**Background**

A machining line for aluminium castings has to check every part and send the results to its process control. A robot tends the line, so it must load and unload the check as well. The customer needs an automatic measuring machine with two stations. One is tooled now. The other comes with working axes but no part-specific tooling, for a later casting.

**Goals**

- Measure two bores, 35 and 20 mm in diameter and 111 mm apart, and the height and parallelism of the face round the larger one.
- Have the part measured and ready to pick up within 12 s of the robot letting go.
- Carry a 10 kg part and 10 kg of measuring tooling per station.
- Survive a casting with an unmachined or undersized bore without damage.
- Prove repeatability on the customer's high and low masters at acceptance.

**Constraints**

- Casting: 290 x 245 x 105 mm. The bores start at the floors of recesses 35 mm deep, 76 and 32 mm in diameter. Two 12 mm locating holes open downward.
- The robot loads from the front, with the part's underside 0.9 to 1.3 m above the floor. The operator's display (VESA 100) faces the rear.
- Whole machine: at most 2.6 m wide, 2.1 m deep, 2.2 m high and 2.2 t.
- Supply: 230 V single phase, 2 kW in all; air at 0.5 to 0.7 MPa through G1/2.
- Parts arrive with coolant and chips on them.
- Fenced cell. Electrics to EN 60204-1, stop circuit to ISO 13849-1 category 3. Nothing may sink when power or air is cut.
- Twenty machines a year. This is premium equipment; reliable measurement matters more than first cost.
- The maker is a special-machine builder with machining, grinding, sheet-metal, welding and electrical shops. Outside firms supply castings, forgings, mouldings, printed parts, gears, heat treatment, coating, circuit boards and catalogue components.

---

## What the casting and the robot demand

The robot needs open space above the part. The gauge needs a stiff structure close round it. These conflict, so loading and gauging get separate places 650 mm apart.

Load cases per station:

- **Transport:** pallet and carrier about 55 kg, plus the 10 kg part. At 3 m/s² that takes 65 x 3 = 195 N, plus seal drag. Spinning up a 2.2 kg, 20 mm screw of 10 mm lead adds ½ x 2.2 x 0.01² x 3 x (2π/0.01)² = 130 N.
- **Gauging:** three sprung hold-downs press 64 N each, 191 N together.
- **Wrong part:** a plug meets solid metal while the slide is driving down.

## Getting from the gripper to the gauge

| Choice | Taken | Rejected, and why |
|---|---|---|
| Transfer | straight shuttle | Turntable: a 500 x 520 pallet on a 325 radius sweeps 1.27 m. Two use 2.54 of the 2.6 m width, leaving 60 mm for walls and gap. |
| | | Loading under the head: a 250 mm gripper adds about that much to the 300 mm slide stroke. |
| Support while gauging | pallet lifted onto three pillars | Left on the track: 0.04 mm play over the 475 mm bushing spacing tilts the part 13 µm over 160 mm. |
| Bore gauging | air plugs | Touch probe: 12 touches at about 1.5 s take 18 s, over the whole cycle time. |
| Table | 19 mm ground steel plate | 150 mm granite: about 0.5 t more per station, 2.9 t in all. |

The stations are mirrored, with their columns on the outer sides. Only 100 mm separates the cabinets, so the column drives must be reached from outside.

## Taking the track out of the measurement

The track is two supported 20 mm shafts, 480 mm apart, with open ball bushings. It only has to deliver the pallet roughly.

Under the head, three pillars with ball ends of 12.5 mm radius enter three 90° vees beneath the pallet. Six contacts fix its place without play. The lift rises 22 mm: 12 to make contact and 10 to raise the pallet. The carrier's guide pins stand 8 mm high, so they end 2 mm clear. The carrier crosses the lowered pillars with 4 mm to spare.

A 63 mm guided cylinder gives 1,560 N at 0.5 MPa, about 1,400 N after seal friction. Some 70 kg of pallet, part and lift plate weigh 690 N. Hold-downs and plug resistance add about 280 N. The remaining 430 N holds the lift plate against three ground stops, 3 mm before the piston's own end. Air pressure therefore doesn't set the height.

Lift and column stand on the same rear table plate. The table's seam, 750 mm from the front, stays outside the measuring loop.

## Entering a bore that may not be there

The air plugs have 0.04 mm diametral clearance. Their holders float 0.5 mm and tilt 0.5° each way. The hold-downs land 3 mm before the plugs reach the bores, and leave after them.

Each plug hangs in a sprung cage that gives way at roughly 55 N (main) or 35 N (slim) and has 12 mm of travel. Entry is at 50 mm/s, so a 30 ms reaction uses 1.5 mm. A switch on the cage stops the slide.

Three pencil probes stand on a 26 mm radius round the main plug. Their 18 mm sleeves reach a radius of 35 mm, leaving 3 mm to the recess wall. A fourth probe reads a datum post on the pallet, and height is the difference. Slide position and column growth then largely cancel.

An adjustable bolt behind the column stops the slide 5 mm below gauging height. The probe sleeves are then still 2.5 mm clear of the face.

## One drive for two axes

Both axes use the same 400 W brake servo, coupling, bracket and bearings. The screw and its nut differ.

| Axis | Screw | Rated thrust, 2π x 0.9 x 1.27 N m / lead | Needed |
|---|---|---|---|
| Shuttle | 20 x 10 | 718 N | 325 N plus drag |
| Gauge slide | 20 x 5 | 1,436 N | about 380 N to lift 32 kg (22 kg as tooled and 10 kg more) at 2 m/s², and 170 N to spin up the screw |

The slide motor is larger than its load needs; one spare motor for both axes is worth that. An air cylinder would be cheaper, but it can't change to a controlled entry speed and stop within the cage's travel as readily.

The shuttle screw turns at 300/10 = 30 rev/s. Over its 0.92 m span, even with simple supports and a 17 mm root, the first whirling speed is about 40 rev/s.

The slide runs on two size 25 rails with four blocks, 130 mm apart in height. The hold-downs' 191 N at about 310 mm gives 59 N m, or some 230 N per block. The weight of 10 kg of tooling at the same reach gives half that, the other way. Both are small against the 20 kN and more that a block of this size carries; it is chosen for stiffness.

## Making twenty a year

No piece justifies a mould or casting pattern at this volume. Plate, tube, bar and profile suit it, with precision cut only where pieces meet.

| Pieces | Material | Process and what it asks |
|---|---|---|
| Cabinet frame | S235 tube and plate | Saw, weld; table pads faced afterwards |
| Tables | S235, nickel plated | Grind both faces, drill, ream |
| Column, nine plates | S235, nickel plated | Weld, then mill rail seats and grind the base; 2 mm edges align the rails |
| Pallet | S235, nickel plated | Mill and ream flat plate |
| Saddle, cheeks, head plate | 6061-T6 | Mill; dowel holes reamed through both pieces once aligned |
| Seats, rests, locating pins, datum post | O1 tool steel | Turn, harden, grind |
| Lift pillars | C45 | Turn, harden; ball ends ground to one height |
| Air plugs | 16MnCr5 | Turn, case-harden, grind; full size only over a 13 mm land |
| Panels and steel hood walls | DC01, 1.5 mm | Laser, bend, paint |
| Hood frame | 6063-T6 profile | Saw, drill, tap |

Motors, screws, guides, cylinder, probes, floating holders, valves and most controls are bought; the board that buffers the probe signals is our own design. The shafts' feet are used as drilled by their maker: M4 screws in their 5.5 mm holes leave 0.75 mm each way for pitch error and alignment.

## Keeping coolant out and lines moving

Leads pass through the table in multi-hole rubber seals. Two polyurethane lips close the shuttle module's slot and part round its driver arm. The head's lines hang in a loop of 45 mm radius behind the column, clamped at both ends. The pallet sensor's lead follows the shuttle in a cable chain.

## Assembly and service

1. Weld and machine the frame, coat it, then fit sheets and control panel.
2. Fit valves and lift to the rear table; bolt both tables down.
3. Build the track. Set one shaft straight and the other parallel to it.
4. Build both screw drives on the bench, and grind a shim at each nut so that the screw isn't bent.
5. Dowel the column to the table; add slide, pallet and head.
6. Build the hood, connect lines, set the depth stop on the masters, and screw on the outer side wall.

The outer side wall unscrews for access to the column. A rear hatch reaches the valves and lift screws. The shuttle module is built on the bench and bolted to its two stands as one unit.

## Check against the brief

| Target | Verdict |
|---|---|
| 2.6 x 2.1 x 2.2 m | Met: 2.34 x 1.83 x 2.00 m, over reader arm, anchor feet and stop button |
| 2.2 t | Estimated 1.9 t; to be weighed |
| 12 s | Met by calculation: shuttle 4.3, lift 0.9, slide 2.3, reading 0.3, ramps about 1; roughly 9 s, which leaves 3 s for blowing off |
| 10 kg part, 10 kg tooling | Met by the drive, lift and guide sums above |
| Loading height | Met: 1,107 mm, within 0.9 to 1.3 m |
| Bores, height, parallelism | All covered; repeatability to be tested on the masters |
| Wrong bore | Cage travel provided; stopping distance to be tested |
| Coolant and chips | Five blow hoses per station, and sealed openings; cleaning to be tested |
| 230 V, 2 kW | Met by calculation: both slides at rated thrust 560 W plus 24 V supplies 480 W, about 1.3 kW with losses |
| Air supply | Met: G1/2, and the lift works at 0.5 MPa |
| Nothing sinks | Motor brakes and pilot check valves fitted; to be tested |
| Electrical and stop standards | Two-channel circuit and two contactors in series; to be validated |
| Display | Met: VESA 100, facing the rear |
| Results to process control | Partly met: the gauging computer is fitted, but the fieldbus lead goes to the robot. A data lead to process control, with its gland, must be added to the model, the data format agreed with the customer and the transfer tested |
| Second station | Partly met: drives, guides and lift fitted, but the shuttle's carrier and bushings, and the mountings for a depth stop on column and saddle, are missing from the model and must be added before release. Pallet, head, monitor, gauging computer and air gauge converter aren't in the model either and must still be added for the later casting |
| Premium cost level | Not costed; the parts list must be priced before release |

Three weak spots stay open:

- The datum post is 160 mm from the main bore across the head. A head roll of 10 µrad therefore reads as 1.6 µm of height. The customer must name the height tolerance, and the roll must be measured; if it takes too much, a second post and probe must be added on the bore's other side to average it out, as the casting keeps the post from moving much nearer.
- Estimated pitch scatter between shaft and rail uses most of the screws' clearance. An occasional shaft may not accept all 18, so the rail's holes must be spotted through the feet of its own shaft instead of drilled to the drawing.
- As still set in the model, the tooled station's code reader overhangs the casting's edge by about 24 mm. That blocks the robot's straight way down. The arm must be turned outward in the model, by an amount that depends on the gripper's outline, which we still have to ask for.

design.py (build123d, millimetres) builds the pieces and their assembly, and ends with product, the parts list, where each made piece names the folder of its shop programs. Part 1 of 7:

FILE: design.py
"""Twin-station gauging machine for robot loading: two mirrored stations, each with a shuttle, a pallet lift and a gauge slide."""

import contextlib
import functools
import math
from collections import defaultdict, namedtuple

from build123d import *


# Places are those of the right station; the left one mirrors them, and alone has pallet, head and monitor.
UP, DOWN, OUT, IN, REAR, FRONT = (0, 0, 1), (0, 0, -1), (1, 0, 0), (-1, 0, 0), (0, 1, 0), (0, -1, 0)
LEFT, RIGHT, ORIGIN = -1, 1, (0, 0, 0)

# Metric screws
PITCH = {3: 0.5, 4: 0.7, 5: 0.8, 6: 1, 8: 1.25, 10: 1.5, 12: 1.75, 16: 2, 20: 2.5}
CLEAR = {3: 3.4, 4: 4.5, 5: 5.5, 6: 6.6, 8: 9, 10: 11, 12: 13.5}
CAP_HEAD = {3: 5.5, 4: 7, 5: 8.5, 6: 10, 8: 13, 10: 16, 12: 18}
COUNTERBORE = {4: 8, 5: 10, 6: 11, 8: 15, 10: 18, 12: 20}
CAP_KEY = {3: 2.5, 4: 3, 5: 4, 6: 5, 8: 6, 10: 8, 12: 10}
SMALL_KEY = {3: 2, 4: 2.5, 5: 3, 6: 4, 8: 5, 10: 6}
NUT_FLATS = {4: 7, 5: 8, 6: 10, 8: 13, 10: 16, 12: 18, 16: 24, 20: 30}
WASHER = {4: (4.3, 9, 0.8), 5: (5.3, 10, 1), 6: (6.4, 12, 1.6), 8: (8.4, 16, 1.6)}
PRESS, TURNED_PRESS, RUBBER_PRESS, SLIP, RUN, LEAD_IN = 0.03, 0.05, 0.4, 0.04, 0.05, 0.3
SENSOR_GAP, LIMIT_GAP, SENSOR_L, SHORT_SENSOR_L = 1, 1.5, 40, 22  # half the range of an M8 and an M12 switch; set by their nuts
LIMIT_L, LIMIT_LEAD, LIMIT_EDGE = 70, 8, 3  # a limit switch cuts its drive 8 or more before the buffer; an M12 one trips on an edge 3 from its axis
SHOULDER, SHIM_T = 2, 2  # height of the guides' reference edges, and the shims that bring the ball nuts into line


def around(radius, angles):
    return [(radius * math.cos(math.radians(a)), radius * math.sin(math.radians(a))) for a in angles]


# Cabinet
INNER_X, WIDTH, DEPTH = 50, 1100, 1700
OUTER_X, MIDDLE_X = INNER_X + WIDTH, INNER_X + WIDTH / 2
TUBE, TUBE_WALL, TUBE_R = 80, 6, 8
SILL_H, SILL_WALL, SILL_Z = 60, 5, 140
LEG_Z, FRAME_Z, SEAM_Y = 135, 748, 750
LEG_X = (INNER_X + TUBE / 2, OUTER_X - TUBE / 2)
LEG_Y = (TUBE / 2, SEAM_Y, DEPTH - TUBE / 2)
SPAN = WIDTH - 2 * TUBE
BAYS = [b - a - TUBE for a, b in zip(LEG_Y, LEG_Y[1:])]
BAY_Y = [(a + b) / 2 for a, b in zip(LEG_Y, LEG_Y[1:])]
OPENING_Z, OPENING_H = SILL_Z + SILL_H, FRAME_Z - TUBE - SILL_Z - SILL_H
OPENING_W, OPENING_MID = (SPAN - TUBE) / 2, OPENING_Z + OPENING_H / 2
OPENING_X = [MIDDLE_X + k * (TUBE + OPENING_W) / 2 for k in (-1, 1)]
SHEET, BEND_R = 1.5, 1.5
LAP, SHEET_INSET = 26, 100  # side and rear sheets overlap the rails
SHEET_SCREW = OPENING_H / 2 + 14
FLOOR_T, FLOOR_Z = 2, 150
SHEET_SEAL, LEG_CAP, LEG_CAP_T = 15, TUBE - 2 * TUBE_WALL, 3  # foam in the gaps between sheets and legs, and the plates that close the legs' tops
FOOT_PLATE, FOOT_PLATE_T, FOOT_D, FOOT_H = 100, 12, 84, 48  # M20 levelling feet
PAD, PAD_T = 40, 13  # faced level and tapped on the welded frame
TABLE_SEAL_EDGE, TABLE_SEAL_W, TABLE_SEAL_H = 50, 20, 18  # foam all round behind the pads, which the table squeezes to their height
BEARER_Y, BEARER_H = 1225, 50  # carries the table behind lift and column
PANEL_GAP, PANEL_DEPTH, STOP_FRAME_W, STOP_FRAME_T = 3, 20, 33, 3
PANEL_LIFT, HOOK_Z, HOOK_W, HOOK_REACH = 9, (60, 410), 12, 14  # from the sill
HOOK_CATCH, HOOK_PLAY, THROAT_PLAY = 4, 1, 2  # a panel is off its hooks with 5 mm of lift in hand
PANEL_SEAL_EDGE, PANEL_SEAL_W, PANEL_SEAL_H = 14, 16, 21  # from the opening's edge; the latches squeeze it 2.5
LATCH_X, LATCH_Z, LATCH_LUG, LATCH_W, LATCH_H = 156, 528, 60, 30, 112
SPINDLE_FLATS, SPINDLE_THREAD, CAM_W, CAM_T, CAM_BEVEL = 6.5, (15, 35), 24, 4, (THROAT_PLAY, 15)
PANEL_BUTTON_Z, PANEL_STUD_UP = 11.5, 35  # the earth stud lies under a latch's plate
ANCHOR_W, ANCHOR_H, ANCHOR_FOOT, ANCHOR_T, ANCHOR_R = 72, 216, 48, 8, 12
ANCHOR_PITCH, ANCHOR_SCREW_Z, ANCHOR_SLOT, ANCHOR_Z = 40, 165, 34, 18  # the brackets are set high in their slots
MAINS_AT, ISOLATOR_AT, LINK_AT = (-330, -150), (-330, 180), (-420, 20)  # on the rear sheet, the isolator's handle at a height to EN 60204-1
AIR_UNIT_AT, AIR_AT, AIR_EAR = (370, -120), (370, 20), 62
GATE_AT, BUS_AT, RESET_AT, SIGNAL_AT = [(x, 190) for x in (310, 350, 390, 430)]
ROBOT_AT, DUMP_LEAD_AT, PRESSURE_LEAD_AT = [(x, 140) for x in (330, 370, 420)]
GLANDS = (MAINS_AT, LINK_AT, GATE_AT, BUS_AT, RESET_AT, SIGNAL_AT, ROBOT_AT, DUMP_LEAD_AT, PRESSURE_LEAD_AT)
GLAND_HOLE, REAR_STUD, HATCH_STUD = 12.5, (-400, -100), (-220, -120)
SIDE_BUTTON_AT, SIDE_GLAND_AT = (195, 180), (80, 180)  # on the outer side sheet, forward and up from its middle
HATCH_W, HATCH_H, HATCH_LAP = 560, 440, 24
HATCH_SCREWS = [(k * (HATCH_W - HATCH_LAP) / 2, j * (HATCH_H - HATCH_LAP) / 2) for k in (-1, 0, 1) for j in (-1, 1)]
FILTERS, FILTER_W, FILTER_CUT, FILTER_DEPTH = [(0, -110), (0, 110)], 148.5, 124, 18  # air enters by the lower and leaves by the upper
STUD_D, STUD_L, CLINCH_D = 5, 12, 6.4  # self-clinching M5 studs and nuts
ISOLATOR_SIZE, ISOLATOR_SCREW = (48, 56), 32

# Table: 20 mm plate, ground on both faces
TABLE_T = 19
TABLE_Z = FRAME_Z + PAD_T + TABLE_T
TABLE_EDGE, TABLE_R, TABLE_SUNK = 25, 5, 11
TABLE_SCREWS = [(200, TABLE_EDGE), (MIDDLE_X, TABLE_EDGE), (1000, TABLE_EDGE), (MIDDLE_X, SEAM_Y - 20), (MIDDLE_X, SEAM_Y + 20), (340, BEARER_Y), (760, BEARER_Y),
                *[(x, y) for x in (INNER_X + TABLE_EDGE, OUTER_X - TABLE_EDGE) for y in (105, 385, BEARER_Y)],
                *[(x, y) for x in (200, 1000) for y in (SEAM_Y + 20, DEPTH - TABLE_EDGE)]]
WAY_D, SEAL_RADIUS, SEAL_RIB = 25, 8, 1.6
WAYS = {"module": (215, 130), "air": (190, 470), "blow": (862, 580), "chain": (816, 822), "lift": (470, 945), "column": (985, 1050),
        "head": (1025, 1290), "roof": (1045, 1430)}  # cable ways through the table
SEALS = {"module": (7, 6, 4, 4, 4), "air": (6, 6), "blow": (6, 6, 6, 7), "chain": (4,), "lift": (6, 6, 3, 3), "column": (7, 6, 4, 4, 4),
         "head": (4, 4, 4, 4, 4, 4, 4, 4, 4, 6), "roof": (7, 4, 7)}  # the leads and tubes that the seal of each way grips
TABLE_EARTHS, VALVES_AT = [(MIDDLE_X, 300), (700, 1450)], (500, 1440)  # under the table
HOSE_AT = [(885, 240), (900, 345), (885, 460), (115, 240), (95, 520)]

# Shuttle frame
TRACK_X, GAUGE = 540, 480
SHAFT_X = (TRACK_X - GAUGE / 2, TRACK_X + GAUGE / 2)
TRACK_Y, TRACK_L = 115, 1435
POST_D, POST_H = 30, 200
BAR_T, SIDE_W, CROSS_W, LAP_PLAY = 20, 80, 60, 1  # faced from 25 mm flat; the laps clear its rolled edges
LADDER_Z = TABLE_Z + POST_H
TRACK_Z = LADDER_Z + BAR_T
SHAFT_OFF, POST_OFF = 15, -10  # from the side rail's middle
SIDE_X = [x - SHAFT_OFF for x in SHAFT_X]
CROSS_X, CROSS_Y, POST_Y = sum(SIDE_X) / 2, (165, 605, 790, 1380), (165, 605, 1380)
POSTS = [(x + POST_OFF, y) for x in SIDE_X for y in POST_Y]
FLANGE_D, FLANGE_T, BOSS_D, BOSS_H, FOOT_SET_Z = 80, 14, 50, 48, 34
FLANGE_HOLES = around(33, (45, 135, 225, 315))
SHAFT_D, SHAFT_H, SHAFT_FOOT = 20, 27, 5  # SBR20 supported shaft
SHAFT_HOLES = [(x, TRACK_L / 2 + k * 150) for x in (-15, 15) for k in range(-4, 5)]
SHAFT_SCREW, SHAFT_SCREW_L, SHAFT_THREAD = 4, 12, 10  # the foot's 5.5 holes leave these screws room for its pitch error and for aligning; 3 N m
BUSHING_TOP, BUSHING_HOLES = 50, [(x, y) for x in (-17.5, 17.5) for y in (-17.5, 17.5)]  # SBR20UU
BUFFER_W, BUFFER_H, BUFFER_T, BUFFER_Z, BUFFER_SCREWS = 42, 103, 12, 84, (10, 28)
BUFFER_D, BUFFER_L = 28, 40
SENSOR_POST, SENSOR_POST_X, SENSOR_REACH = (30, 60, 50), 75, 38
CORNER_BLOCK, CORNER_BLOCK_AT = (30, 20, 40), (-25, 10)  # on the right station's inner side rail, from its middle and its front end
SHUTTLE_TRAVEL, SHUTTLE_SPARE, GAUGE_AT = 800, 15, 650  # from stop to stop; from the front stop to the loading place; from there to the head
SHUTTLE_RANGE = [-SHUTTLE_SPARE, SHUTTLE_TRAVEL - SHUTTLE_SPARE]

# Carrier and pallet, about the middle of the casting
PART_Y = 400
CARRIER_Z, CARRIER_T = TRACK_Z + BUSHING_TOP, 12
CARRIER_FRONT = TRACK_Y + BUFFER_L - SHUTTLE_RANGE[0] - PART_Y
CARRIER_REAR = TRACK_Y + TRACK_L - BUFFER_L - SHUTTLE_RANGE[1] - PART_Y
BUSHINGS = [(x, y) for x in (-GAUGE / 2, GAUGE / 2) for y in (CARRIER_FRONT + 40, CARRIER_REAR - 40)]
GUIDE_PINS, GUIDE_PIN_D, GUIDE_PIN_OUT = [(x, y) for x in (-225, 225) for y in (-130, 215)], 10, 8  # the lifted pallet is clear of them
PALLET_W, PALLET_L, PALLET_T, PALLET_FRONT = 500, 520, 20, -222
PALLET_Z = CARRIER_Z + CARRIER_T
SEATS, SEAT_D, SEAT_H, SEAT_SHANK = [(0, -190), (-140, 170), (140, 170)], 30, 10, 16
RESTS, PINS, REST_H, REST_SHANK, PIN_D = [(-103, -20), (155, -45), (118, 108)], [(-85, 80), (135, 55)], 25, 10, 12
GUIDE_BLOCKS = {"tall": ((23, -147), (44, 44, 78)), "short": ((188, 12), (30, 44, 52))}
PIN_LAND, PIN_TAPER, PIN_TIP = 3, 9, 8  # above the rests
DIAMOND = [(-4.5, 0), (-1.5, -6.5), (1.5, -6.5), (4.5, 0), (1.5, 6.5), (-1.5, 6.5)]
GUIDE_SCREW, GUIDE_GRIP, PART_SENSOR = 11, 30, (-5, 50)
FIXTURE_BLOCK, FIXTURE_BLOCK_AT, FIXTURE_SCREWS = (35, 30, 15), (206, 197), [(-11, 0), (0, 0), (11, 0)]
CHAIN_D, CHAIN_FRONT, CHAIN_X, CLIP_T, CLIP_SCREW = 18, 210, WAYS["chain"][0], 1, 17
CLIP_Y = (725, PART_Y + PART_SENSOR[1] - 30)  # on the table and under the carrier
PART_Z, PART_H = PALLET_Z + PALLET_T + REST_H, 73
RECESS_D, RECESS = (76, 32), 35  # the bores begin at the floors of two recesses, and the main one's is the gauged face
DATUM_AT, DATUM_D, DATUM_H = (-11, 160), 28, REST_H + PART_H - RECESS  # level with that face

# Pallet lift
LIFT_Y = PART_Y + GAUGE_AT + sum(y for _, y in SEATS) / 3
PILLARS = [(x, y + PART_Y + GAUGE_AT - LIFT_Y) for x, y in SEATS]
LIFT_STROKE, FLOAT = 22, 10  # three stops end the stroke, 3 mm before the piston would
CYLINDER_H, CYLINDER_TOP, TOOL_PLATE_T, LIFT_PLATE_T = 74, 102, 16, 19  # compact guided cylinder MGPM 63 x 25
CYLINDER_HOLES = [(x, y) for x in (-71, 71) for y in (-29, 29)]
TOOL_PLATE_HOLES = [(x, y) for x in (-65, 65) for y in (-25, 25)]
GUIDE_RODS, GUIDE_ROD_D, GUIDE_ROD_OUT, GUIDE_ROD_WAY = [(-62, 0), (62, 0)], 25, 29.5, 30
LIFT_DOWELS, LIFT_DOWEL_D, LIFT_DOWEL_L, LIFT_DOWEL_OUT, LIFT_DOWEL_SLOT = [(-40, 0), (40, 0)], 5, 16, 5, 6
CYLINDER_W, PORT_Z, REED_Z, CHECK_VALVE_L = 78, (16, 57), 35, 30
PILLAR_D, SPIGOT_D = 25, 16
NOSE_R, NOSE_H = PILLAR_D / 2, 6  # a pillar's ball end, and how far it reaches into its seat
PILLAR_H = PALLET_Z - SEAT_H + NOSE_H - (LIFT_STROKE - FLOAT) - TABLE_Z - CYLINDER_TOP - LIFT_PLATE_T
VEE_DEPTH = NOSE_H - NOSE_R + NOSE_R / math.sin(math.radians(45))  # to where the flanks of a seat's 90 degree vee would meet
VEE_RELIEF_W, VEE_RELIEF_H, VEE_RELIEF_R = 12, NOSE_H + 1, 1
LIFT_STOPS = [(x, y - math.copysign(45, y)) for x, y in PILLARS]
LIFT_STOP_D, LIFT_STOP_H, LIFT_CAP_D, LIFT_CAP_T = 22, CYLINDER_TOP + LIFT_PLATE_T + LIFT_STROKE, 40, 10

# Screw drive of shuttle and slide, along z from the motor's face
AXIS_H = 35
MOTOR_W, MOTOR_L, MOTOR_PILOT, MOTOR_SHAFT, MOTOR_FLANGE = 60, 145, 50, 14, 8  # 60 mm servo flange
MOTOR_SOCKET = 122
MOTOR_HOLES = around(35, (45, 135, 225, 315))
BRACKET_W, BRACKET_TOP, BRACKET_L, BRACKET_GRIP = 80, 33, 85, 48
BRACKET_SCREWS = [(y, z) for y in (-31, 31) for z in (26, 60)]
BEARING_D, JOURNAL_D, BEARING_W = 32, 15, 9  # 7002 and 6002
SEAT_Z, COUPLING_ROOM, SEAT_LIP, SEAT_WAY, END_WAY, PILOT_DEPTH = BRACKET_L - 2 * BEARING_W, 44, 4, 27, 24, 4
NIP = 0.5  # the thrust pair stands proud of the bracket by twice what its width may fall short, so that the cap always clamps its outer rings
CAP_W, CAP_T, CAP_HOLES = 50, 8, [(x, y) for x in (-18, 18) for y in (-18, 18)]
COUPLING_Z, COUPLING_L, COUPLING_D, COUPLING_SCREWS = 14, 36, 32, (22, 42)
SCREW_D, SCREW_END, SCREW_END_Z, LOCKNUT_L = 20, 12, 33, 12
NUT_D, NUT_FLANGE, NUT_FLANGE_T, NUT_L = 36, 58, 10, 51  # DIN 69051 nut, 20 mm screw
NUT_HOLES = around(23.5, (45, 90, 135, 225, 270, 315))
HOUSING_H, HOUSING_W, HOUSING_L, HOUSING_SCREW = 44, 64, 40, 25
END_T, END_LIP, END_SCREW, END_FLOAT = 20, 6, 24, 1  # the far bearing stands clear of its block's lip, and floats both ways
END_JOURNAL_L, CIRCLIP_GROOVE_D, CIRCLIP_GROOVE_W, CIRCLIP_T = 13, 14.3, 1.15, 1  # BF15 screw end, with a DIN 471 ring 15 x 1
RING_L = 20  # a stop ring gives 7.5 under a full overrun, and the screw heads of nut and cap would meet at 11.8
NUT_STOP = BRACKET_L + CAP_T + RING_L
NUT_HOME = NUT_STOP + SHUTTLE_SPARE
SHUTTLE_LEAD, SLIDE_LEAD = 10, 5

# Shuttle module
MODULE_X, MODULE_Z, MODULE_Y, MODULE_L = 124, 962, 323, 1180
CHANNEL_H, CHANNEL_W, CHANNEL_T, MODULE_CAP_T, MODULE_COVER_T = 140, 80, 8, 8, 2
MODULE_AXIS, MODULE_MOTOR = 49, 167  # above the channel's underside, behind its front end
SHUTTLE_END = NUT_STOP + SHUTTLE_TRAVEL + NUT_L + RING_L
GUIDE_OFF, GUIDE_START, GUIDE_L, GUIDE_W, GUIDE_TOP = 62, -5, 990, 15, 28  # size 15 rail beside the screw
GUIDE_HOLES, GUIDE_RIB, MODULE_BLOCKS = [45 + 60 * k for k in range(16)], 6, (-100, 0)  # a block each side of the driver arm
BLOCK15_HOLES = [(a, b) for a in (-13, 13) for b in (-13, 13)]
SLIDER_TOP, ARM_AT, ARM_W, ARM_T, ARM_L = 35, -50, 36, 14, 84
ARM_ROOT, ARM_EYE, EYE_D, ARM_RISE, SLIDER_GRIP = (-10, 10), 66, 20, 1, 25.5
BOAT_L, BOAT_FLAT, BOAT_POINT, BOAT_R, BOAT_NOSE = 40, 23, 52, 40, 1  # the arm's root is a boat in section, which parts the lips
SLIDER_AT, SLIDER_ENDS = MODULE_MOTOR + NUT_HOME + NUT_FLANGE_T + HOUSING_L / 2, (MODULE_BLOCKS[0] - 22, 30)
ARM_Y = MODULE_Y + SLIDER_AT + ARM_AT
ARM_X = MODULE_X + CHANNEL_T + AXIS_H + SLIDER_TOP
MODULE_CAP_HOLES = [(x, z) for x in (12, CHANNEL_W - 10) for z in (CHANNEL_T / 2, CHANNEL_H - CHANNEL_T / 2)]
MODULE_COVER_HOLES = [(MODULE_L / 2, CHANNEL_T / 2), *[(y, z) for y in (40, MODULE_L - 40) for z in (CHANNEL_T / 2, CHANNEL_H - CHANNEL_T / 2)]]
ARM_MID, ARM_WAY_Y, ARM_WAY_L, ARM_WAY_H = PALLET_Z + ARM_RISE + ARM_T / 2 - MODULE_Z, SLIDER_AT + ARM_AT + sum(SHUTTLE_RANGE) / 2, SHUTTLE_TRAVEL + 2 * BOAT_POINT + 24, 36
LIP_SCREWS, LIP_SCREW_UP = [150 * k for k in range(-3, 4)], CHANNEL_H - CHANNEL_T / 2 - ARM_MID  # from the slot's middle
MODULE_STRIP_HOLES, LIP_STUDS = [[(ARM_WAY_Y + y, ARM_MID + k * LIP_SCREW_UP) for y in LIP_SCREWS] for k in (1, -1)]
MODULE_SENSORS = [SLIDER_AT + end + stop + k * LIMIT_LEAD for end, stop, k in zip(SLIDER_ENDS, SHUTTLE_RANGE, (1, -1))]  # the slider reaches them only in an overrun
MODULE_SENSOR_X, MODULE_SEAM = 55, (3, 1.5)
SLOT_LIP_T, SLOT_LIP_FREE, SLOT_LIP_R, SLOT_LIP_LEAN = 1, 22, 10, 42  # wider than half the slot, the lips bow outward and press on each other
LIP_CLAMP_W, LIP_CLAMP_T, MODULE_DRAINS = 12, 3, (330, 960)
STAND_Y, STAND_W, STAND_T, STAND_L, STAND_H = (345, 1400), 80, 20, 120, 300
STAND_X = MODULE_X - STAND_T - 4
STAND_SCREWS, STAND_FEET, GUSSET_T, GUSSET_Y = (990, 1040), [(55, 18), (100, 18)], 10, -25

# Column and gauge slide
COLUMN_Y, COLUMN_W, FACE_X, FACE_T, COLUMN_BACK, COLUMN_TOP = PART_Y + GAUGE_AT, 300, 830, 25, 1082, 1725
CHAMFER_X, CHAMFER_Z, PLATE_T = 92, 105, 12
BASE_X, BASE_W, BASE_L, BASE_T = 957, 284, 400, 24.5  # 25 mm plate, ground square to the rails after welding
BASE_SCREWS, BASE_DOWELS = [(x, y) for x in (-110, 0, 110) for y in (-178, 178)], [(55, -178), (55, 178)]
DECK_Z, DECK_T, DECK_X, DECK_L, DECK_W, NOTCH_W = 1040, 25, FACE_X, 262, 316, 96
COLUMN_Z = DECK_Z + DECK_T
PEDESTAL_H, PEDESTAL_W, WEB_Y = DECK_Z - TABLE_Z - BASE_T, 222, 114
RAIL_Y, RAIL_Z, RAIL_L, RAIL_W, RAIL_TOP = 105, 1190, 535, 23, 36  # size 25 rails, 60 mm hole pitch
RAIL_X, FACE_EDGE_Z = FACE_X + SHOULDER, {-1: 1560, 1: 1365}  # the rails' seats, and a tapped hole in each edge of the face
RAIL_HOLES = [RAIL_L / 2 + 60 * k for k in range(-4, 5)]
BLOCK_L, BLOCK_W, BLOCK_Z, BLOCK_HOLES = 84, 48, (42, 172), [(y, z) for y in (-17.5, 17.5) for z in (-17.5, 17.5)]
SLOT_W, SLOT_Z = 36, (1232, 1625)
SLIDE_LOW, SLIDE_TRAVEL = 1200, 300
SLIDE_Z = {LEFT: 1485, RIGHT: 1222}  # the saddle's lower edge
SLIDE_MOTOR_Z, SLIDE_END, TONGUE_Z = 1125, 480, 70
TONGUE_W, TONGUE_SCREWS = 30, (-10, 10)
LIMIT_Y, LIMIT_Z = 62, (SLIDE_LOW + LIMIT_LEAD, 1706)
SADDLE_X, SADDLE_T, SADDLE_H, SADDLE_EDGE_Z = RAIL_X - RAIL_TOP + SHOULDER, 30, 245, 42
SADDLE_SUNK, TONGUE_SUNK, CHEEK_SUNK = 10, 12, 13
SADDLE_NOTCH, SADDLE_STOP = 90, 190  # the floor of this notch trips the overtravel switch, and then meets the stop screws' buffers
TOP_STOP_Z = SLIDE_LOW + SLIDE_TRAVEL + SADDLE_STOP
COLUMN_SWITCHES = [*[(LIMIT_Y, z) for z in LIMIT_Z], (0, TOP_STOP_Z - LIMIT_LEAD + LIMIT_EDGE)]  # lower limit, slide is up, upper limit
CHEEK_L, CHEEK_T, CHEEK_TIP, CHEEK_CROWN, CHEEK_WEB = 440, 15, 30, 61, 30
CHEEK_X, CHEEK_Y = SADDLE_X - SADDLE_T, COLUMN_W / 2 - CHEEK_T / 2
CHEEK_ROOT, CHEEK_SOLE, CABLE_HOLDER_AT, CHEEK_HOLES = (22, 122, 222), (70, 230, 380), (110, 15), [(30, 226), (12, 112)]
ROOT_DOWELS, SOLE_DOWELS, DOWEL_D, DOWEL_L = (60, 185), (150, 330), 6, 24
CHAIN_BRACKET, CHAIN_BRACKET_T, CHAIN_BRACKET_SCREWS = (34, 38, 80), 2, (14, 30)  # on the right saddle
STOP_BAR_L, STOP_BAR_W, TOP_BAR_W, TOP_BAR_T, LOW_BAR_T, LOW_BAR_Z, STOP_BAR_SCREW = 270, 58, 55, 15, 20, 1165, 60
SENSOR_STAND_X, SENSOR_STAND_POST, SENSOR_STAND_EYE = 812, (-30, 30), -85  # on the left station's low stop bar
TOP_BAR_SCREWS, STOP_SCREW_X, STOP_SCREW_Y, LOW_BUFFER_X, LOW_BUFFER_Y = (-42, -16, 16, 42), SADDLE_X - SADDLE_T / 2, 20, 783, 85
STOP_SCREW_L, STOP_PAD_D, STOP_PAD_H = 75, 25, 20  # at full speed and peak thrust the pads give 6.4 and pass on 9.4 kN, which is 13.5 kN on each of the bar's M10
COVER_TOP_X, COVER_BACK_Z, CONVERTER_X, CONVERTER_Y = 950, (1110, 1570), 892, (-50, -10)

# Gauge head, about the middle of the casting
HEAD_T, HEAD_LUG_W, HEAD_LUG_L = 20, 70, 30
TAGS = {"Tool tag": (-95, 0, (18, 38)), "Calibration tag": (-22, 30, (14, 84))}  # on the front edge: place, slant, size
PLUGS, PLUG_D, PLUG_L, TOOL_L, JET_Z = [(27, 0), (138, 0)], (35, 20), (44.5, 60), 189, 24
PLUG_LAND, PLUG_TAPER = 13, 0.4  # full size only about the jets, so that a plug finds its bore and rocks 3 mrad in it
PLUG_THREAD, PLUG_PITCH, PLUG_STUD, STEM_STUD = 12.7, 1.27, 16, 13  # 1/2-20 UNF air plug thread
JET_LAND, JET_DROP, VENT_W, VENT_DEPTH, VENT_FLAT, STEM_FLATS = 5, 0.08, 2, 1, 1.5, 24
HOLDER_D, HOLDER_H, HOLDER_SCREW, HOLDER_PORT, PORT_D = 40, (13, 6, 20, 11), 13, 24, 10  # floating holders
PLUG_FLOAT, PLUG_TILT, BALL_D, BALL_NECK, BALL_Z, HOLDER_NOSE = 0.5, 0.5, 20, 16, 31, HEAD_T - sum(HOLDER_H)
RING_D, RING_T, RING_Z, STEM_D, STEM_WAY, COLLAR_SIZE = 96, 16, -50, 26, 30, (38, 84)
# Each plug hangs in a cage, which springs hold down on the head plate; a bore that stops the plug lifts the cage and opens its switch
OVERTRAVEL, CAGE_H, CAGE_PLATE_D, CAGE_PLATE_T, WELL_D, CAGE_RADIUS = 12, -RING_Z - RING_T, (96, 84), 10, (58, 44), (38, 32)
CAGE_POSTS = [around(CAGE_RADIUS[0], (30, 150, 270)), around(CAGE_RADIUS[1], (90, 270))]
CAGE_POST_D, CAGE_STOP_D, CAGE_PILOT, CAGE_BUSH_D = 10, 14, 3, 12
FREE_ZONE_W, FREE_ZONE_H = 24, 4  # no metal of the cage lies within three diameters across a crash switch's face
CAGE_WIRE, CAGE_COILS, CAGE_FREE = 1.2, 6, 46  # 10 N each; with its weight the main cage gives way at 55 N, the slim one at 35
PROBES = around(26, (90, 210, 330))
SLEEVE_D, SLEEVE_L, SLEEVE_THREAD, SLEEVE_WAY, PROBE_D, PROBE_L, PROBE_NOSE, PROBE_GUIDE = 18, 108, (12, 1), 8.5, 8, 95, 12, 15
COLLET_BORE, COLLET_DEPTH, COLLET_D, COLLET_L, COLLET_SLIT = 11, 54, 10.9, 20, 1.5  # a slit 8 H7 bush grips each probe behind its plunger
SLEEVE_SET = COLLET_DEPTH - COLLET_L / 2
PROBE_TRAVEL, PROBE_OUT, PROBE_PRESS = 10, 8.5, 1  # a true part presses the tips 1 mm; with the slide on its depth stop their guards are still 2.5 clear
GUARD_Z, STOP_FOOT_THREAD = RING_Z - SLEEVE_L, (20, 1.5)
HOLD_DOWNS, HOLD_TRAVEL = [(-24, -52), (108, -45), (5, 90)], 65
ROD_STOP_D, BUSH_D, BUSH_DROP, ROD_D, SPRING_L, SPRING_D, SPRING_WIRE, TIP_H, TIP_STUD = 13, 16, 25, 10, 132, 17, 1.6, 30, 19
SPRING_COILS, SPRING_FREE = 30, 182  # 30 N at rest and 68 N at the end of the travel
GAUGE_Z = GUARD_Z - PROBE_OUT + PROBE_PRESS  # the gauged face, from the head plate's underside
GAUGE_STROKE = SLIDE_Z[LEFT] - HEAD_T + GAUGE_Z - (PART_Z + PART_H - RECESS + FLOAT)
HOLD_STROKE = BUSH_DROP + SPRING_L + TIP_H + GAUGE_Z + RECESS  # the hold-downs land 3 mm before the plugs reach their bores, and leave after them

# Depth stop of the tooled slide, behind the column: an arm on the saddle trips a limit switch, and then lands on a bolt; both are set to suit the head
COLUMN_REAR, GAUGE_HEIGHT, DEPTH_LIMIT, DEPTH_STOP = COLUMN_Y + COLUMN_W / 2, SLIDE_Z[LEFT] - GAUGE_STROKE, 3, 5  # below the gauging height
STOP_ARM_T, STOP_ARM_RELIEF, STOP_ARM_SUNK, STOP_ARM_SCREWS, STOP_ARM_DOWELS, STOP_DOWEL_D, STOP_DOWEL_L = 30, 4, 10, (100, 145), (75, 170), 8, 30
STOP_ARM_Z, STOP_ARM_X, STOP_NOSE_Z, STOP_NOSE_X = (62, 183), 866, (96, 124), 886  # heights from the saddle's lower edge
STOP_LUG, STOP_LUG_T, STOP_LUG_Z, DEPTH_BOLT_D, DEPTH_BOLT_L, DEPTH_BOLT_HEAD, DEPTH_BOLT_TRAVEL = 40, 25, 1207, 16, 180, 10, 140
DEPTH_BOLT_AT, DEPTH_BOLT_Z = (RAIL_X + STOP_LUG / 2, COLUMN_REAR + STOP_LUG / 2), GAUGE_HEIGHT - DEPTH_STOP + STOP_ARM_Z[0] - DEPTH_BOLT_HEAD
SWITCH_RAIL_X, SWITCH_RAIL_Z, SWITCH_RAIL_L, SWITCH_RAIL_W, SWITCH_RAIL_T = 896, 1370, 190, 36, 6
DEPTH_SWITCH = (STOP_NOSE_X + LIMIT_GAP, COLUMN_REAR + SWITCH_RAIL_W / 2, GAUGE_HEIGHT - DEPTH_LIMIT + STOP_NOSE_Z[0] - LIMIT_EDGE)

# The head's lines lie side by side in split clamps: two on their way up the column, one at each end of the loop, one on the head plate
LINE_LANES, LINE_Y, LOOP_R, LOOP_Z = (*range(-28, 21, 6), 27), COLUMN_REAR + 85, 45, 1340
LINE_CLAMP_L, LINE_CLAMP_W, LINE_CLAMP_H, LINE_CLAMP_SCREWS = 88, 15, 11, [(-38, 0), (38, 0)]  # each half
LINE_BRACKET_W, LINE_BRACKET_T, LINE_BRACKET_SCREWS, LINE_BRACKET_Z = 24, 6, (11, 23), 76  # on the stop arm
LOOP_X = [STOP_ARM_X + LINE_BRACKET_T + LINE_CLAMP_H + k * LOOP_R for k in (0, 2)]  # its moving and its fixed leg
RISER_X, RISER_CLAMP_Z, LOOP_CLAMP_Z = LOOP_X[1] + 2 * LINE_CLAMP_H + LINE_BRACKET_T, (1100, 1450), 1490
CLAMP_STAND_AT, CLAMP_STAND_H = (-140, 117), 35

# Enclosure, 40 mm profile with 8 mm slots
PROFILE, SLOT, LIP, SLOT_DEPTH, CORE = 40, 8.2, 4.3, 12.2, 6.8
HOOD_Y, HOOD_TOP = 700, 1996
CORNER_X, CORNER_Y = (INNER_X + PROFILE / 2, OUTER_X - PROFILE / 2), (HOOD_Y + PROFILE / 2, DEPTH - PROFILE / 2)
CROSS_L, SIDE_L = WIDTH - 2 * PROFILE, DEPTH - HOOD_Y - 2 * PROFILE
HOOD_MID = sum(CORNER_Y) / 2
SOLE_Z, TRANSOM_Z, ROOF_Z = TABLE_Z + PROFILE / 2, 1460, HOOD_TOP - PROFILE / 2
SOLE_SCREW, TUCK, PANE_T = 340, 7, 5
WALL_H, LOW_WALL_H, HIGH_WALL_H = (b - a - PROFILE for a, b in ((SOLE_Z, ROOF_Z), (SOLE_Z, TRANSOM_Z), (TRANSOM_Z, ROOF_Z)))
WALL_SEAM_Y, LEAF_FLANGE, LEAF_BOLT = 1085, 28, 80
REAR_LIP, LOW_LIP, LIP_HOLE = 36, 18, 11  # the rear leaves' flanges are turned back, and make a batten down the seam
WALL_LAP, WALL_SCREW_Z = 32, (-450, 0, 450)  # the side wall is screwed on from outside, and comes off to service the column
UPRIGHT_W, UPRIGHT_DEPTH, UPRIGHT_BRIM, UPRIGHT_HOLE, UPRIGHT_PITCH = 58, 18, 16, 28, 62
UPRIGHT_X, UPRIGHT_Y = (345, 880), (895, 1280)
MONITOR_X, MONITOR_W, MONITOR_H, MONITOR_T, MONITOR_GAP, STRAP_W = 22, 636, 394, 40, 1, 156
VESA = [(x, y) for x in (-50, 50) for y in (-50, 50)]  # VESA 100
STRAP_SCREWS, STRAP_SPARES = [(x, y) for x in (-54, 54) for y in (-222, 222)], [(x, y) for x in (-50, 50) for y in (-80, -38, 62)]
CARD_HOLDER_AT, CARD_HOLDER_SIZE = (-410, 135), (60, 95, 14)
LAMP_AT, LAMP_L, LAMP_SCREW, BOX_AT, BOX_SCREW = (550, 1045), 770, 330, (1072, 1150), 22
ROOF_LEAD_Y, ROOF_LEAD_Z, ROOF_CLIP_X, ROOF_PLUG_X, ROOF_PLUG_Z = 1380, ROOF_Z - 11, (557, 856), 450, (1935, 1866)  # the right station's monitor lead
ARM_Z, ARM_SCREW = 1424, 22
BUTTON_Z, BUTTON_H, BUTTON_SCREW = 1200, 76, 48  # the stop button on the rear post

# Control panel, across and up from its middle
BACKPLATE_W, BACKPLATE_T, DIN_L, DIN_X, DIN_Y, DIN_SCREW = 860, 4, 440, -180, (150, -40), 205
PANEL_POST, PANEL_POST_L = 20, 300  # they bring the terminals within 350 of the front
PANEL_POSTS, BACKPLATE_Y = [(x, y) for x in (-200, 200) for y in (-SHEET_SCREW, SHEET_SCREW)], SEAM_Y - TUBE / 2 - PANEL_POST_L - BACKPLATE_T
UNITS = {"Breaker": (-355, 0, 36, 85, 70), "Mains filter": (-305, 0, 50, 85, 50), "Contactor": (-252, 0, 45, 80, 85),
         "Safety relay": (-150, 0, 45, 100, 110), "Power supply": (-88, 0, 60, 125, 115), "Terminal block": (-20, 0, 60, 50, 45),
         "Controller": (-300, 1, 130, 100, 80), "Gauging computer": (-150, 1, 56, 130, 110), "Earth bar": (-50, 1, 120, 50, 45)}  # across, rail, width, height, depth
SECOND_CONTACTOR = 50  # beside the first
SERVO_AT, SERVO_SIZE = [(130, 110), (210, 110)], (45, 160, 150)
BOARD_AT, BOARD_SIZE, BOARD_T, STANDOFF_L = (130, -110), (100, 70), 1.6, 10
BOARD_HOLES = [(x, y) for x in (-45, 45) for y in (-30, 30)]
BOARD_SUPPLY, BOARD_OUTPUT, BOARD_INPUTS = (-32, 28), (18, 28), [(x, -28) for x in (-33, -18, -3, 12, 30)]
PANEL_WAY, PANEL_WAY_SIZE, EARTH_AT = (0, -190), (440, 44), (-380, -160)

# Blow hoses as they are bent, from the top of each base to its nozzle
HOSE_BASE_H, CONNECTOR_H, HOSE_D, HOSE_BORE, HOSE_LINK = 22, 14, 16, 6, 14
HOSES = {
    LEFT: [[(896, 236, 915), (908, 230, 1020), (924, 235, 1092), (930, 262, 1116), (898, 284, 1112), (862, 292, 1104), (838, 296, 1102)],
           [(918, 345, 915), (936, 345, 1020), (930, 350, 1088), (892, 358, 1120), (825, 378, 1126), (775, 392, 1131), (742, 400, 1129)],
           [(890, 460, 890), (930, 460, 1005), (936, 474, 1064), (906, 498, 1100), (840, 532, 1118), (790, 560, 1131), (752, 575, 1134)],
           [(88, 245, 895), (77, 250, 990), (79, 255, 1072), (108, 262, 1120), (160, 270, 1134), (214, 275, 1128), (252, 280, 1114)],
           [(90, 520, 880), (85, 520, 970), (78, 520, 1046), (60, 520, 1102), (86, 520, 1144), (134, 520, 1153), (184, 520, 1144)]],
    RIGHT: [[(908, 248, 920), (945, 260, 1037), (932, 275, 1131), (900, 288, 1175), (838, 300, 1179), (792, 305, 1167), (757, 310, 1158)],
            [(907, 358, 940), (908, 375, 1070), (906, 390, 1150), (875, 400, 1179), (824, 400, 1171), (772, 400, 1158)],
            [(905, 468, 900), (955, 478, 1031), (972, 485, 1118), (927, 490, 1172), (840, 495, 1169), (746, 500, 1171)],
            [(92, 234, 926), (81, 228, 1040), (95, 225, 1148), (146, 230, 1199), (204, 235, 1220), (244, 240, 1210), (272, 245, 1201)],
            [(84, 520, 970), (104, 520, 1133), (124, 520, 1246), (148, 520, 1306), (170, 520, 1342)]]}

# Jointed reader arms as they are set: the joints after the base, and the way the reader looks
READER_ARMS = {LEFT: ([(1136, 600, 1424), (1075, 560, 1314), (1003, 520, 1262), (942, 480, 1404), (741, 440, 1393), (687, 430, 1354)], (-0.25, -0.15, -1)),
               RIGHT: ([(1162, 600, 1424), (1129, 575, 1385), (1011, 540, 1329), (873, 490, 1485), (778, 440, 1296), (742, 430, 1304)], (-0.25, -0.15, -1))}
ARM_KNOBS, ARM_HUB, ARM_NECK = (0, 2, 3), 26, 34


# Features that many pieces share

Bore = namedtuple("Bore", "kind at way d depth through size")
Stud = namedtuple("Stud", "d pitch tip shoulder")
_notes = defaultdict(list)
FLOOR = (Align.CENTER, Align.CENTER, Align.MIN)


def piece(make):
    """Builds a piece once, and keeps its holes, threads and turned steps with it for the shop."""
    @functools.cache
    @functools.wraps(make)
    def built(*sizes):
        _notes.clear()
        part = make(*sizes)
        built.features[sizes] = {kind: list(found) for kind, found in _notes.items()}
        return part
    built.features = {}
    return built


def block(x, y, z, mode=Mode.ADD):
    """A box; each size is (from, to), or a width about the origin."""
    spans = [sorted(s) if isinstance(s, tuple) else (-s / 2, s / 2) for s in (x, y, z)]
    with Locations(tuple((a + b) / 2 for a, b in spans)):
        Box(*(b - a for a, b in spans), mode=mode)


def rounds(points, way, d, length, mode=Mode.ADD):
    with Locations(*[Plane(p, z_dir=way) for p in points]):
        Cylinder(d / 2, length, align=FLOOR, mode=mode)


def level(points, z):
    return [(x, y, z) for x, y in points]


def note_holes(kind, points, way, d, depth, through, size=None):
    rounds(points, way, d, depth, Mode.SUBTRACT)
    _notes["holes"] += [Bore(kind, tuple(p), tuple(way), d, depth, through, size) for p in points]


def drill(points, way, d, depth, through=True):
    note_holes("drill", points, way, d, depth, through)


def ream(points, way, d, depth, through=True):
    note_holes("ream", points, way, d, depth, through)


def bore(points, way, d, depth):
    """A through hole that is larger than the drills."""
    note_holes("bore", points, way, d, depth, True)


def spotface(points, way, d, depth):
    note_holes("flat", points, way, d, depth, False)


def seat(at, way, d, depth):
    """A bored fit with its lead-in."""
    rounds([at], way, d, depth, Mode.SUBTRACT)
    with Locations(Plane(at, z_dir=way)):
        Cone(d / 2 + LEAD_IN, d / 2, LEAD_IN, align=FLOOR, mode=Mode.SUBTRACT)


def tap(points, way, m, depth, through=False, pitch=None):
    """A thread; a blind one has its core hole three pitches deeper."""
    pitch = pitch or PITCH[m]
    note_holes("tap", points, way, m, depth, through, pitch)
    if not through:
        rounds(points, way, m - pitch, depth + 3 * pitch, Mode.SUBTRACT)


def counterbore(points, way, m, depth, sunk):
    drill(points, way, CLEAR[m], depth)
    spotface(points, way, COUNTERBORE[m], sunk)


def flare(points, way, d, depth, mouth, through=True):
    """A hole with a 90 degree mouth."""
    note_holes("sink", points, way, d, depth, through, mouth)
    with Locations(*[Plane(p, z_dir=way) for p in points]):
        Cone(mouth / 2, d / 2, (mouth - d) / 2, align=FLOOR, mode=Mode.SUBTRACT)


def countersink(points, way, m, depth):
    """For an ISO 10642 head."""
    flare(points, way, CLEAR[m], depth, 2.24 * m)


def outline(corners, plane=Plane.XY):
    """A face from corners (x, y) or (x, y, radius)."""
    face = Face(Wire.make_polygon([c[:2] for c in corners]))
    for x, y, r in (c for c in corners if len(c) == 3):
        face = face.fillet_2d(r, [face.vertices().sort_by_distance((x, y, 0))[0]])
    return plane * (face if face.normal_at().Z > 0 else -face)


def spun(points):
    """Revolves the half section (radius, z) about z."""
    revolve(outline(points, Plane.XZ), Axis.Z)


def stepped(z, steps, edge=0.5, taper=None):
    """A turned body from z upward through steps (diameter, length[, chamfer]), its outer corners chamfered; a taper (diameter, length) may end it."""
    points, sizes = [(0, z)], [0, *(s[0] for s in steps), 0]
    for (d, length, *own), before, after in zip(steps, sizes, sizes[2:]):
        c = own[0] if own else edge
        points += [(d / 2 - c, z), (d / 2, z + c)] if d - 2 * c > before else [(d / 2, z)]
        z += length
        points += [(d / 2, z - c), (d / 2 - c, z)] if d - 2 * c > after else [(d / 2, z)]
    if taper:
        points[-2:] = [(d / 2, z), (taper[0] / 2, z + taper[1])]
    _notes["profile"] = [*points, (0, points[-1][1])]
    spun(_notes["profile"])


def relief_width(pitch):
    return 2 if pitch <= 1 else 2.5


def waist(d, start, end):
    revolve(outline([(d / 2, start), (d, start), (d, end), (d / 2, end)], Plane.XZ), Axis.Z, mode=Mode.SUBTRACT)


def groove(d, start, end):
    waist(d, start, end)
    _notes["grooves"].append((d, start, end))


def stud(d, pitch, tip, shoulder):
    """An outside thread, with its relief at the shoulder."""
    waist(d - 1.5 * pitch, shoulder, shoulder + math.copysign(relief_width(pitch), tip - shoulder))
    _notes["studs"].append(Stud(d, pitch, tip, shoulder))


def oblong(x, y):
    return [(-x / 2, -y / 2), (x / 2, -y / 2), (x / 2, y / 2), (-x / 2, y / 2)]


def facets(corners, z, length):
    """Leaves only this polygon of a turned end, from z upward."""
    around, inside = (outline(c, Plane.XY.offset(z)).outer_wire() for c in (oblong(60, 60), corners))
    extrude(Face(around, [inside]), length, dir=UP, mode=Mode.SUBTRACT)
    _notes["facets"].append((corners, length))

def bent(line, t, r, plane=Plane.XY):
    """The section of a sheet, t thick, whose middle follows line round bends of inner radius r."""
    line = [Vector(p) for p in line]
    ways = [(b - a).normalized() for a, b in zip(line, line[1:])]
    normals = [Vector(-w.Y, w.X) for w in ways]
    sides = []
    for side in (1, -1):
        corners = [tuple(line[0] + normals[0] * side * t / 2)[:2]]
        for p, u, v, m, n in zip(line[1:], ways, ways[1:], normals, normals[1:]):
            inside = u.cross(v).Z * side > 0
            corners.append((*tuple(p + (m + n) * (side * t / 2 / (1 + m.dot(n))))[:2], r if inside else r + t))
        sides.append([*corners, tuple(line[-1] + normals[-1] * side * t / 2)[:2]])
    return outline(sides[0] + sides[1][::-1], plane)


def six_corners(flats):
    r = flats / math.sqrt(3)
    return [(r * math.cos(k * math.pi / 3), r * math.sin(k * math.pi / 3)) for k in range(6)]


def hexagon(flats, z, height, mode=Mode.ADD):
    extrude(outline(six_corners(flats), Plane.XY.offset(z)), height, mode=mode)


# Cabinet

def rail_holes(length):
    return [-length / 2 + SHEET_INSET, length / 2 - SHEET_INSET]


def tube(length, high, wall):
    with BuildSketch(Plane.YZ) as section:
        RectangleRounded(TUBE, high, TUBE_R)
        RectangleRounded(TUBE - 2 * wall, high - 2 * wall, TUBE_R - wall, mode=Mode.SUBTRACT)
    extrude(section.sketch, length / 2, both=True)


@piece
def make_leg(front):
    with BuildPart() as leg:
        tube(FRAME_Z - LEG_Z, TUBE, TUBE_WALL)
        if front:
            x = ANCHOR_SCREW_Z - (FRAME_Z + LEG_Z) / 2
            tap([(x, TUBE / 2, k * ANCHOR_PITCH / 2) for k in (-1, 1)], FRONT, 6, TUBE_WALL, True)
    return leg.part


@piece
def make_top_rail(length):
    with BuildPart() as rail:
        tube(length, TUBE, TUBE_WALL)
        z = OPENING_MID + SHEET_SCREW - (FRAME_Z - TUBE / 2)
        tap([(x, TUBE / 2, z) for x in rail_holes(length)], FRONT, 5, TUBE_WALL, True)
    return rail.part


@piece
def make_sill(length):
    with BuildPart() as sill:
        tube(length, SILL_H, SILL_WALL)
        z = OPENING_MID - SHEET_SCREW - (SILL_Z + SILL_H / 2)
        tap([(x, TUBE / 2, z) for x in rail_holes(length)], FRONT, 5, SILL_WALL, True)
    return sill.part


@piece
def make_bearer():
    with BuildPart() as bearer:
        tube(SPAN, BEARER_H, SILL_WALL)
        drill([(0, 0, -BEARER_H / 2)], UP, 5, SILL_WALL)  # vents the tube while it is welded
    return bearer.part


@piece
def make_panel_post():
    with BuildPart() as post:
        block(PANEL_POST, PANEL_POST, (0, PANEL_POST_L))
        tap([(0, 0, PANEL_POST_L)], DOWN, 5, 10)
    return post.part


@piece
def make_mullion():
    with BuildPart() as mullion:
        tube(OPENING_H, TUBE, TUBE_WALL)
        tap([(0, TUBE / 2, 0)], FRONT, 5, TUBE_WALL, True)  # vents the tube while it is welded, then earths the frame
    return mullion.part


@piece
def make_tapped_plate(width, thick, m):
    with BuildPart() as plate:
        with BuildSketch():
            RectangleRounded(width, width, 4)
        extrude(amount=thick)
        tap([(0, 0, thick)], DOWN, m, thick, True)
    return plate.part


@piece
def make_leg_cap():
    """Welded in flush, so that the table seal has a land all round"""
    with BuildPart() as cap:
        with BuildSketch():
            RectangleRounded(LEG_CAP, LEG_CAP, TUBE_R - TUBE_WALL)
        extrude(amount=LEG_CAP_T)
    return cap.part


@piece
def make_stop_frame():
    """The tubes are welded up round it, so that it sets the opening's size. It carries the panel's seal, and is notched for all four hooks"""
    with BuildPart() as frame:
        with BuildSketch():
            RectangleRounded(OPENING_W, OPENING_H, 6)
            RectangleRounded(OPENING_W - 2 * STOP_FRAME_W, OPENING_H - 2 * STOP_FRAME_W, 12, mode=Mode.SUBTRACT)
            with Locations(*[(k * OPENING_W / 2, z + (HOOK_W + PANEL_LIFT - OPENING_H) / 2) for k in (-1, 1) for z in HOOK_Z]):
                Rectangle(2 * (PANEL_GAP + SHEET + 2), HOOK_W + PANEL_LIFT + 2 * HOOK_PLAY, mode=Mode.SUBTRACT)
        extrude(amount=STOP_FRAME_T / 2, both=True)
    return frame.part


@piece
def make_floor(bay):
    with BuildPart() as floor:
        with BuildSketch():
            RectangleRounded(SPAN, bay, 12)
        extrude(amount=FLOOR_T)
    return floor.part


def sheet_screws(length):
    return [(x, y) for x in rail_holes(length) for y in (-SHEET_SCREW, SHEET_SCREW)]


SIDE_BUTTON_SCREWS = [(SIDE_BUTTON_AT[0] + k * BUTTON_SCREW, SIDE_BUTTON_AT[1]) for k in (-1, 1)]
AIR_UNIT_SCREWS, VALVE_SCREWS = [[(x + k * AIR_EAR, y) for k in (-1, 1)] for x, y in (AIR_UNIT_AT, VALVES_AT)]


@piece
def make_side_sheet(bay, button=False):
    with BuildPart() as sheet:
        with BuildSketch():
            RectangleRounded(bay - 8, OPENING_H + 2 * LAP, 3)
            for places, d in [(sheet_screws(bay), CLEAR[5])] + [(SIDE_BUTTON_SCREWS, CLEAR[6]), ([SIDE_GLAND_AT], GLAND_HOLE)] * button:
                with Locations(*places):
                    Circle(d / 2, mode=Mode.SUBTRACT)
        extrude(amount=SHEET / 2, both=True)
    return sheet.part


@piece
def make_rear_sheet():
    """Carries the glands, the isolator, the air unit and the hatch"""
    with BuildPart() as sheet:
        with BuildSketch():
            RectangleRounded(SPAN - 8, OPENING_H + 2 * LAP, 3)
            with Locations(*sheet_screws(SPAN)):
                Circle(CLEAR[5] / 2, mode=Mode.SUBTRACT)
            for places, d in ((GLANDS, GLAND_HOLE), ([AIR_AT], 20.5), (HATCH_SCREWS + AIR_UNIT_SCREWS, CLINCH_D), ([REAR_STUD], STUD_D)):
                with Locations(*places):
                    Circle(d / 2, mode=Mode.SUBTRACT)
            with Locations(ISOLATOR_AT):
                RectangleRounded(ISOLATOR_SIZE[0] + 2, ISOLATOR_SIZE[1] + 2, 1, mode=Mode.SUBTRACT)
                with GridLocations(2 * ISOLATOR_SCREW, 0, 2, 1):
                    Circle(CLEAR[4] / 2, mode=Mode.SUBTRACT)
            RectangleRounded(HATCH_W - 2 * HATCH_LAP, HATCH_H - 2 * HATCH_LAP, 12, mode=Mode.SUBTRACT)
        extrude(amount=SHEET / 2, both=True)
    return sheet.part


@piece
def make_hatch():
    """Comes off from outside, to reach the valves, the lift's screws and the cables; two filters in it vent the cabinet"""
    with BuildPart() as hatch:
        with BuildSketch():
            RectangleRounded(HATCH_W, HATCH_H, 6)
            for places, d in ((HATCH_SCREWS, CLEAR[5] + 0.5), ([HATCH_STUD], STUD_D)):
                with Locations(*places):
                    Circle(d / 2, mode=Mode.SUBTRACT)
            with Locations(*FILTERS):
                RectangleRounded(FILTER_CUT, FILTER_CUT, 2, mode=Mode.SUBTRACT)
        extrude(amount=SHEET / 2, both=True)
    return hatch.part


PANEL_W, PANEL_H = OPENING_W - 2 * PANEL_GAP, OPENING_H - PANEL_LIFT
PANEL_NOTCH = SHEET + BEND_R + 1
PANEL_LATCH_Y = LATCH_Z - OPENING_Z - PANEL_H / 2
PANEL_STUD = (LATCH_X, PANEL_LATCH_Y + PANEL_STUD_UP)


def panel_line(across):
    a = across / 2 - SHEET / 2
    return [(-a, PANEL_DEPTH), (-a, SHEET / 2), (a, SHEET / 2), (a, PANEL_DEPTH)]


@piece
def make_front_panel():
    with BuildPart() as panel:
        for across, along, plane in ((PANEL_W, PANEL_H, Plane.XZ), (PANEL_H, PANEL_W, Plane.YZ)):
            extrude(bent(panel_line(across), SHEET, BEND_R, plane), along / 2 - PANEL_NOTCH, both=True)
        throat, tip, lip = PANEL_DEPTH + STOP_FRAME_T + THROAT_PLAY, PANEL_DEPTH + HOOK_REACH, HOOK_PLAY + HOOK_CATCH
        for y in (z - PANEL_H / 2 for z in HOOK_Z):  # hooks, which drop behind the stop frame
            hook = [(y, PANEL_DEPTH), (y, throat), (y - lip + 1, throat), (y - lip, throat + 1), (y - lip, tip, 1.5), (y + HOOK_W, tip, 3), (y + HOOK_W, PANEL_DEPTH)]
            for k in (-1, 1):
                extrude(outline(hook, Plane.YZ.offset(k * (PANEL_W - SHEET) / 2)), SHEET / 2, both=True)
        for lift, d in ((0, 16.5), (LATCH_LUG, 8.3)):
            rounds([(x, PANEL_LATCH_Y + lift, 0) for x in (-LATCH_X, LATCH_X)], UP, d, SHEET, Mode.SUBTRACT)
        rounds(level([PANEL_STUD], 0), UP, STUD_D, SHEET, Mode.SUBTRACT)  # earth stud
    return panel.part


@piece
def make_latch_cam():
    """Its tongue rides up on the stop frame by a bevel; two nuts set its grip"""
    rise, angle = CAM_BEVEL
    with BuildPart() as cam:
        with BuildSketch(), Locations((21, 0)):
            RectangleRounded(64, CAM_W, 6)
        extrude(amount=CAM_T)
        with BuildSketch():
            Circle(4.15)
            Rectangle(9, SPINDLE_FLATS + 0.3, mode=Mode.INTERSECT)
        extrude(amount=CAM_T, mode=Mode.SUBTRACT)
        for k in (-1, 1):
            edge = k * CAM_W / 2
            extrude(outline([(edge, 0), (edge, rise), (edge - k * rise / math.tan(math.radians(angle)), 0)], Plane.YZ), 60, both=True, mode=Mode.SUBTRACT)
    return cam.part


ANCHOR_LINE = [(ANCHOR_T / 2, ANCHOR_H), (ANCHOR_T / 2, ANCHOR_T / 2), (ANCHOR_FOOT, ANCHOR_T / 2)]


@piece
def make_anchor_bracket():
    with BuildPart() as bracket:
        extrude(bent(ANCHOR_LINE, ANCHOR_T, ANCHOR_R, Plane.YZ), ANCHOR_W / 2, both=True)
        with BuildSketch(Plane.XZ):
            with Locations((0, ANCHOR_SCREW_Z - ANCHOR_Z + ANCHOR_SLOT / 2)), GridLocations(ANCHOR_PITCH, 0, 2, 1):
                SlotCenterToCenter(ANCHOR_SLOT, CLEAR[6] + 0.4, rotation=90)
        extrude(amount=-ANCHOR_T, mode=Mode.SUBTRACT)
        drill([(0, ANCHOR_FOOT - 17, ANCHOR_T)], DOWN, 12, ANCHOR_T)
    return bracket.part


SOLE_SCREWS = [*[(x, HOOD_MID + k * SOLE_SCREW) for x in CORNER_X for k in (-1, 1)], *[(MIDDLE_X + k * SOLE_SCREW, CORNER_Y[1]) for k in (-1, 1)]]
STAND_BOLTS = [(STAND_X + x, at + y) for at in STAND_Y for x, y in STAND_FEET]


@piece
def make_table(side, front, rear):
    """One of the two top plates, from y = front to rear; its origin is under the middle of its front edge. Their joint is bedded in sealant, which is not drawn"""
    def own(points, at=(0, 0)):
        return [(side * (at[0] + x - MIDDLE_X), at[1] + y - front, TABLE_T) for x, y in points if front < at[1] + y < rear]
    with BuildPart() as table:
        corners = [(-WIDTH / 2, front), (WIDTH / 2, front), (WIDTH / 2, rear), (-WIDTH / 2, rear)]
        extrude(outline([(x, y - front) if y == SEAM_Y else (x, y - front, TABLE_R) for x, y in corners]), TABLE_T)
        counterbore(own(TABLE_SCREWS), DOWN, 10, TABLE_T, TABLE_SUNK)
        tap([p for post in POSTS for p in own(FLANGE_HOLES, post)] + own(STAND_BOLTS + SOLE_SCREWS + HOSE_AT), DOWN, 8, TABLE_T, True)
        drill(own(WAYS.values()), DOWN, WAY_D, TABLE_T)
        tap([(x, y, 0) for x, y, _ in own(TABLE_EARTHS + VALVE_SCREWS)], UP, 5, 10)
        if rear > CLIP_Y[0] > front:
            tap(own([(CHAIN_X - CLIP_SCREW, CLIP_Y[0])]), DOWN, 5, 10)
        if rear > COLUMN_Y:
            tap(own(BASE_SCREWS, (BASE_X, COLUMN_Y)), DOWN, 12, TABLE_T, True)
            ream(own(BASE_DOWELS, (BASE_X, COLUMN_Y)), DOWN, 10, TABLE_T)
            drill(own(CYLINDER_HOLES + LIFT_STOPS, (TRACK_X, LIFT_Y)), DOWN, CLEAR[10], TABLE_T)
            ream(own(LIFT_DOWELS, (TRACK_X, LIFT_Y)), DOWN, LIFT_DOWEL_D - PRESS, TABLE_T)
            bore(own(GUIDE_RODS, (TRACK_X, LIFT_Y)), DOWN, GUIDE_ROD_WAY, TABLE_T)
    return table.part


def unit_screws():
    """The M4 screws of the control panel: rails and servo drives."""
    return {"rails": [(DIN_X + k * DIN_SCREW, y) for y in DIN_Y for k in (-1, 1)],
            "drives": [(x, y + k * (SERVO_SIZE[1] / 2 + 8)) for x, y in SERVO_AT for k in (-1, 1)]}


@piece
def make_backplate():
    top = BACKPLATE_T / 2
    with BuildPart() as plate:
        with BuildSketch():
            RectangleRounded(BACKPLATE_W, OPENING_H + 2 * LAP, 5)
            with Locations(*PANEL_POSTS):
                Circle(CLEAR[5] / 2, mode=Mode.SUBTRACT)
            with Locations(PANEL_WAY):
                SlotOverall(*PANEL_WAY_SIZE, mode=Mode.SUBTRACT)
        extrude(amount=top, both=True)
        tap(level([p for some in unit_screws().values() for p in some], top), DOWN, 4, BACKPLATE_T, True)
        drill(level([EARTH_AT], top), DOWN, STUD_D, BACKPLATE_T)
        drill([(BOARD_AT[0] + x, BOARD_AT[1] + y, top) for x, y in BOARD_HOLES], DOWN, 4.2, BACKPLATE_T)
    return plate.part


@piece
def make_probe_board():
    with BuildPart() as board:
        with BuildSketch():
            Rectangle(*BOARD_SIZE)
            with Locations(*BOARD_HOLES):
                Circle(1.6, mode=Mode.SUBTRACT)
        extrude(amount=BOARD_T)
    return board.part


# Shuttle frame

@piece
def make_post():
    with BuildPart() as post:
        stepped(0, [(POST_D - RUN, POST_H, 1)])
        tap([(0, 0, POST_H)], DOWN, 10, 20)
    return post.part


@piece
def make_post_foot():
    with BuildPart() as foot:
        stepped(0, [(FLANGE_D, FLANGE_T), (BOSS_D, BOSS_H - FLANGE_T)], 1.5)
        ream([(0, 0, BOSS_H)], DOWN, POST_D, BOSS_H)
        drill(level(FLANGE_HOLES, FLANGE_T), DOWN, CLEAR[8], FLANGE_T)
        tap([(0, -BOSS_D / 2, FOOT_SET_Z)], REAR, 8, (BOSS_D - POST_D) / 2 + 1, True)
    return foot.part
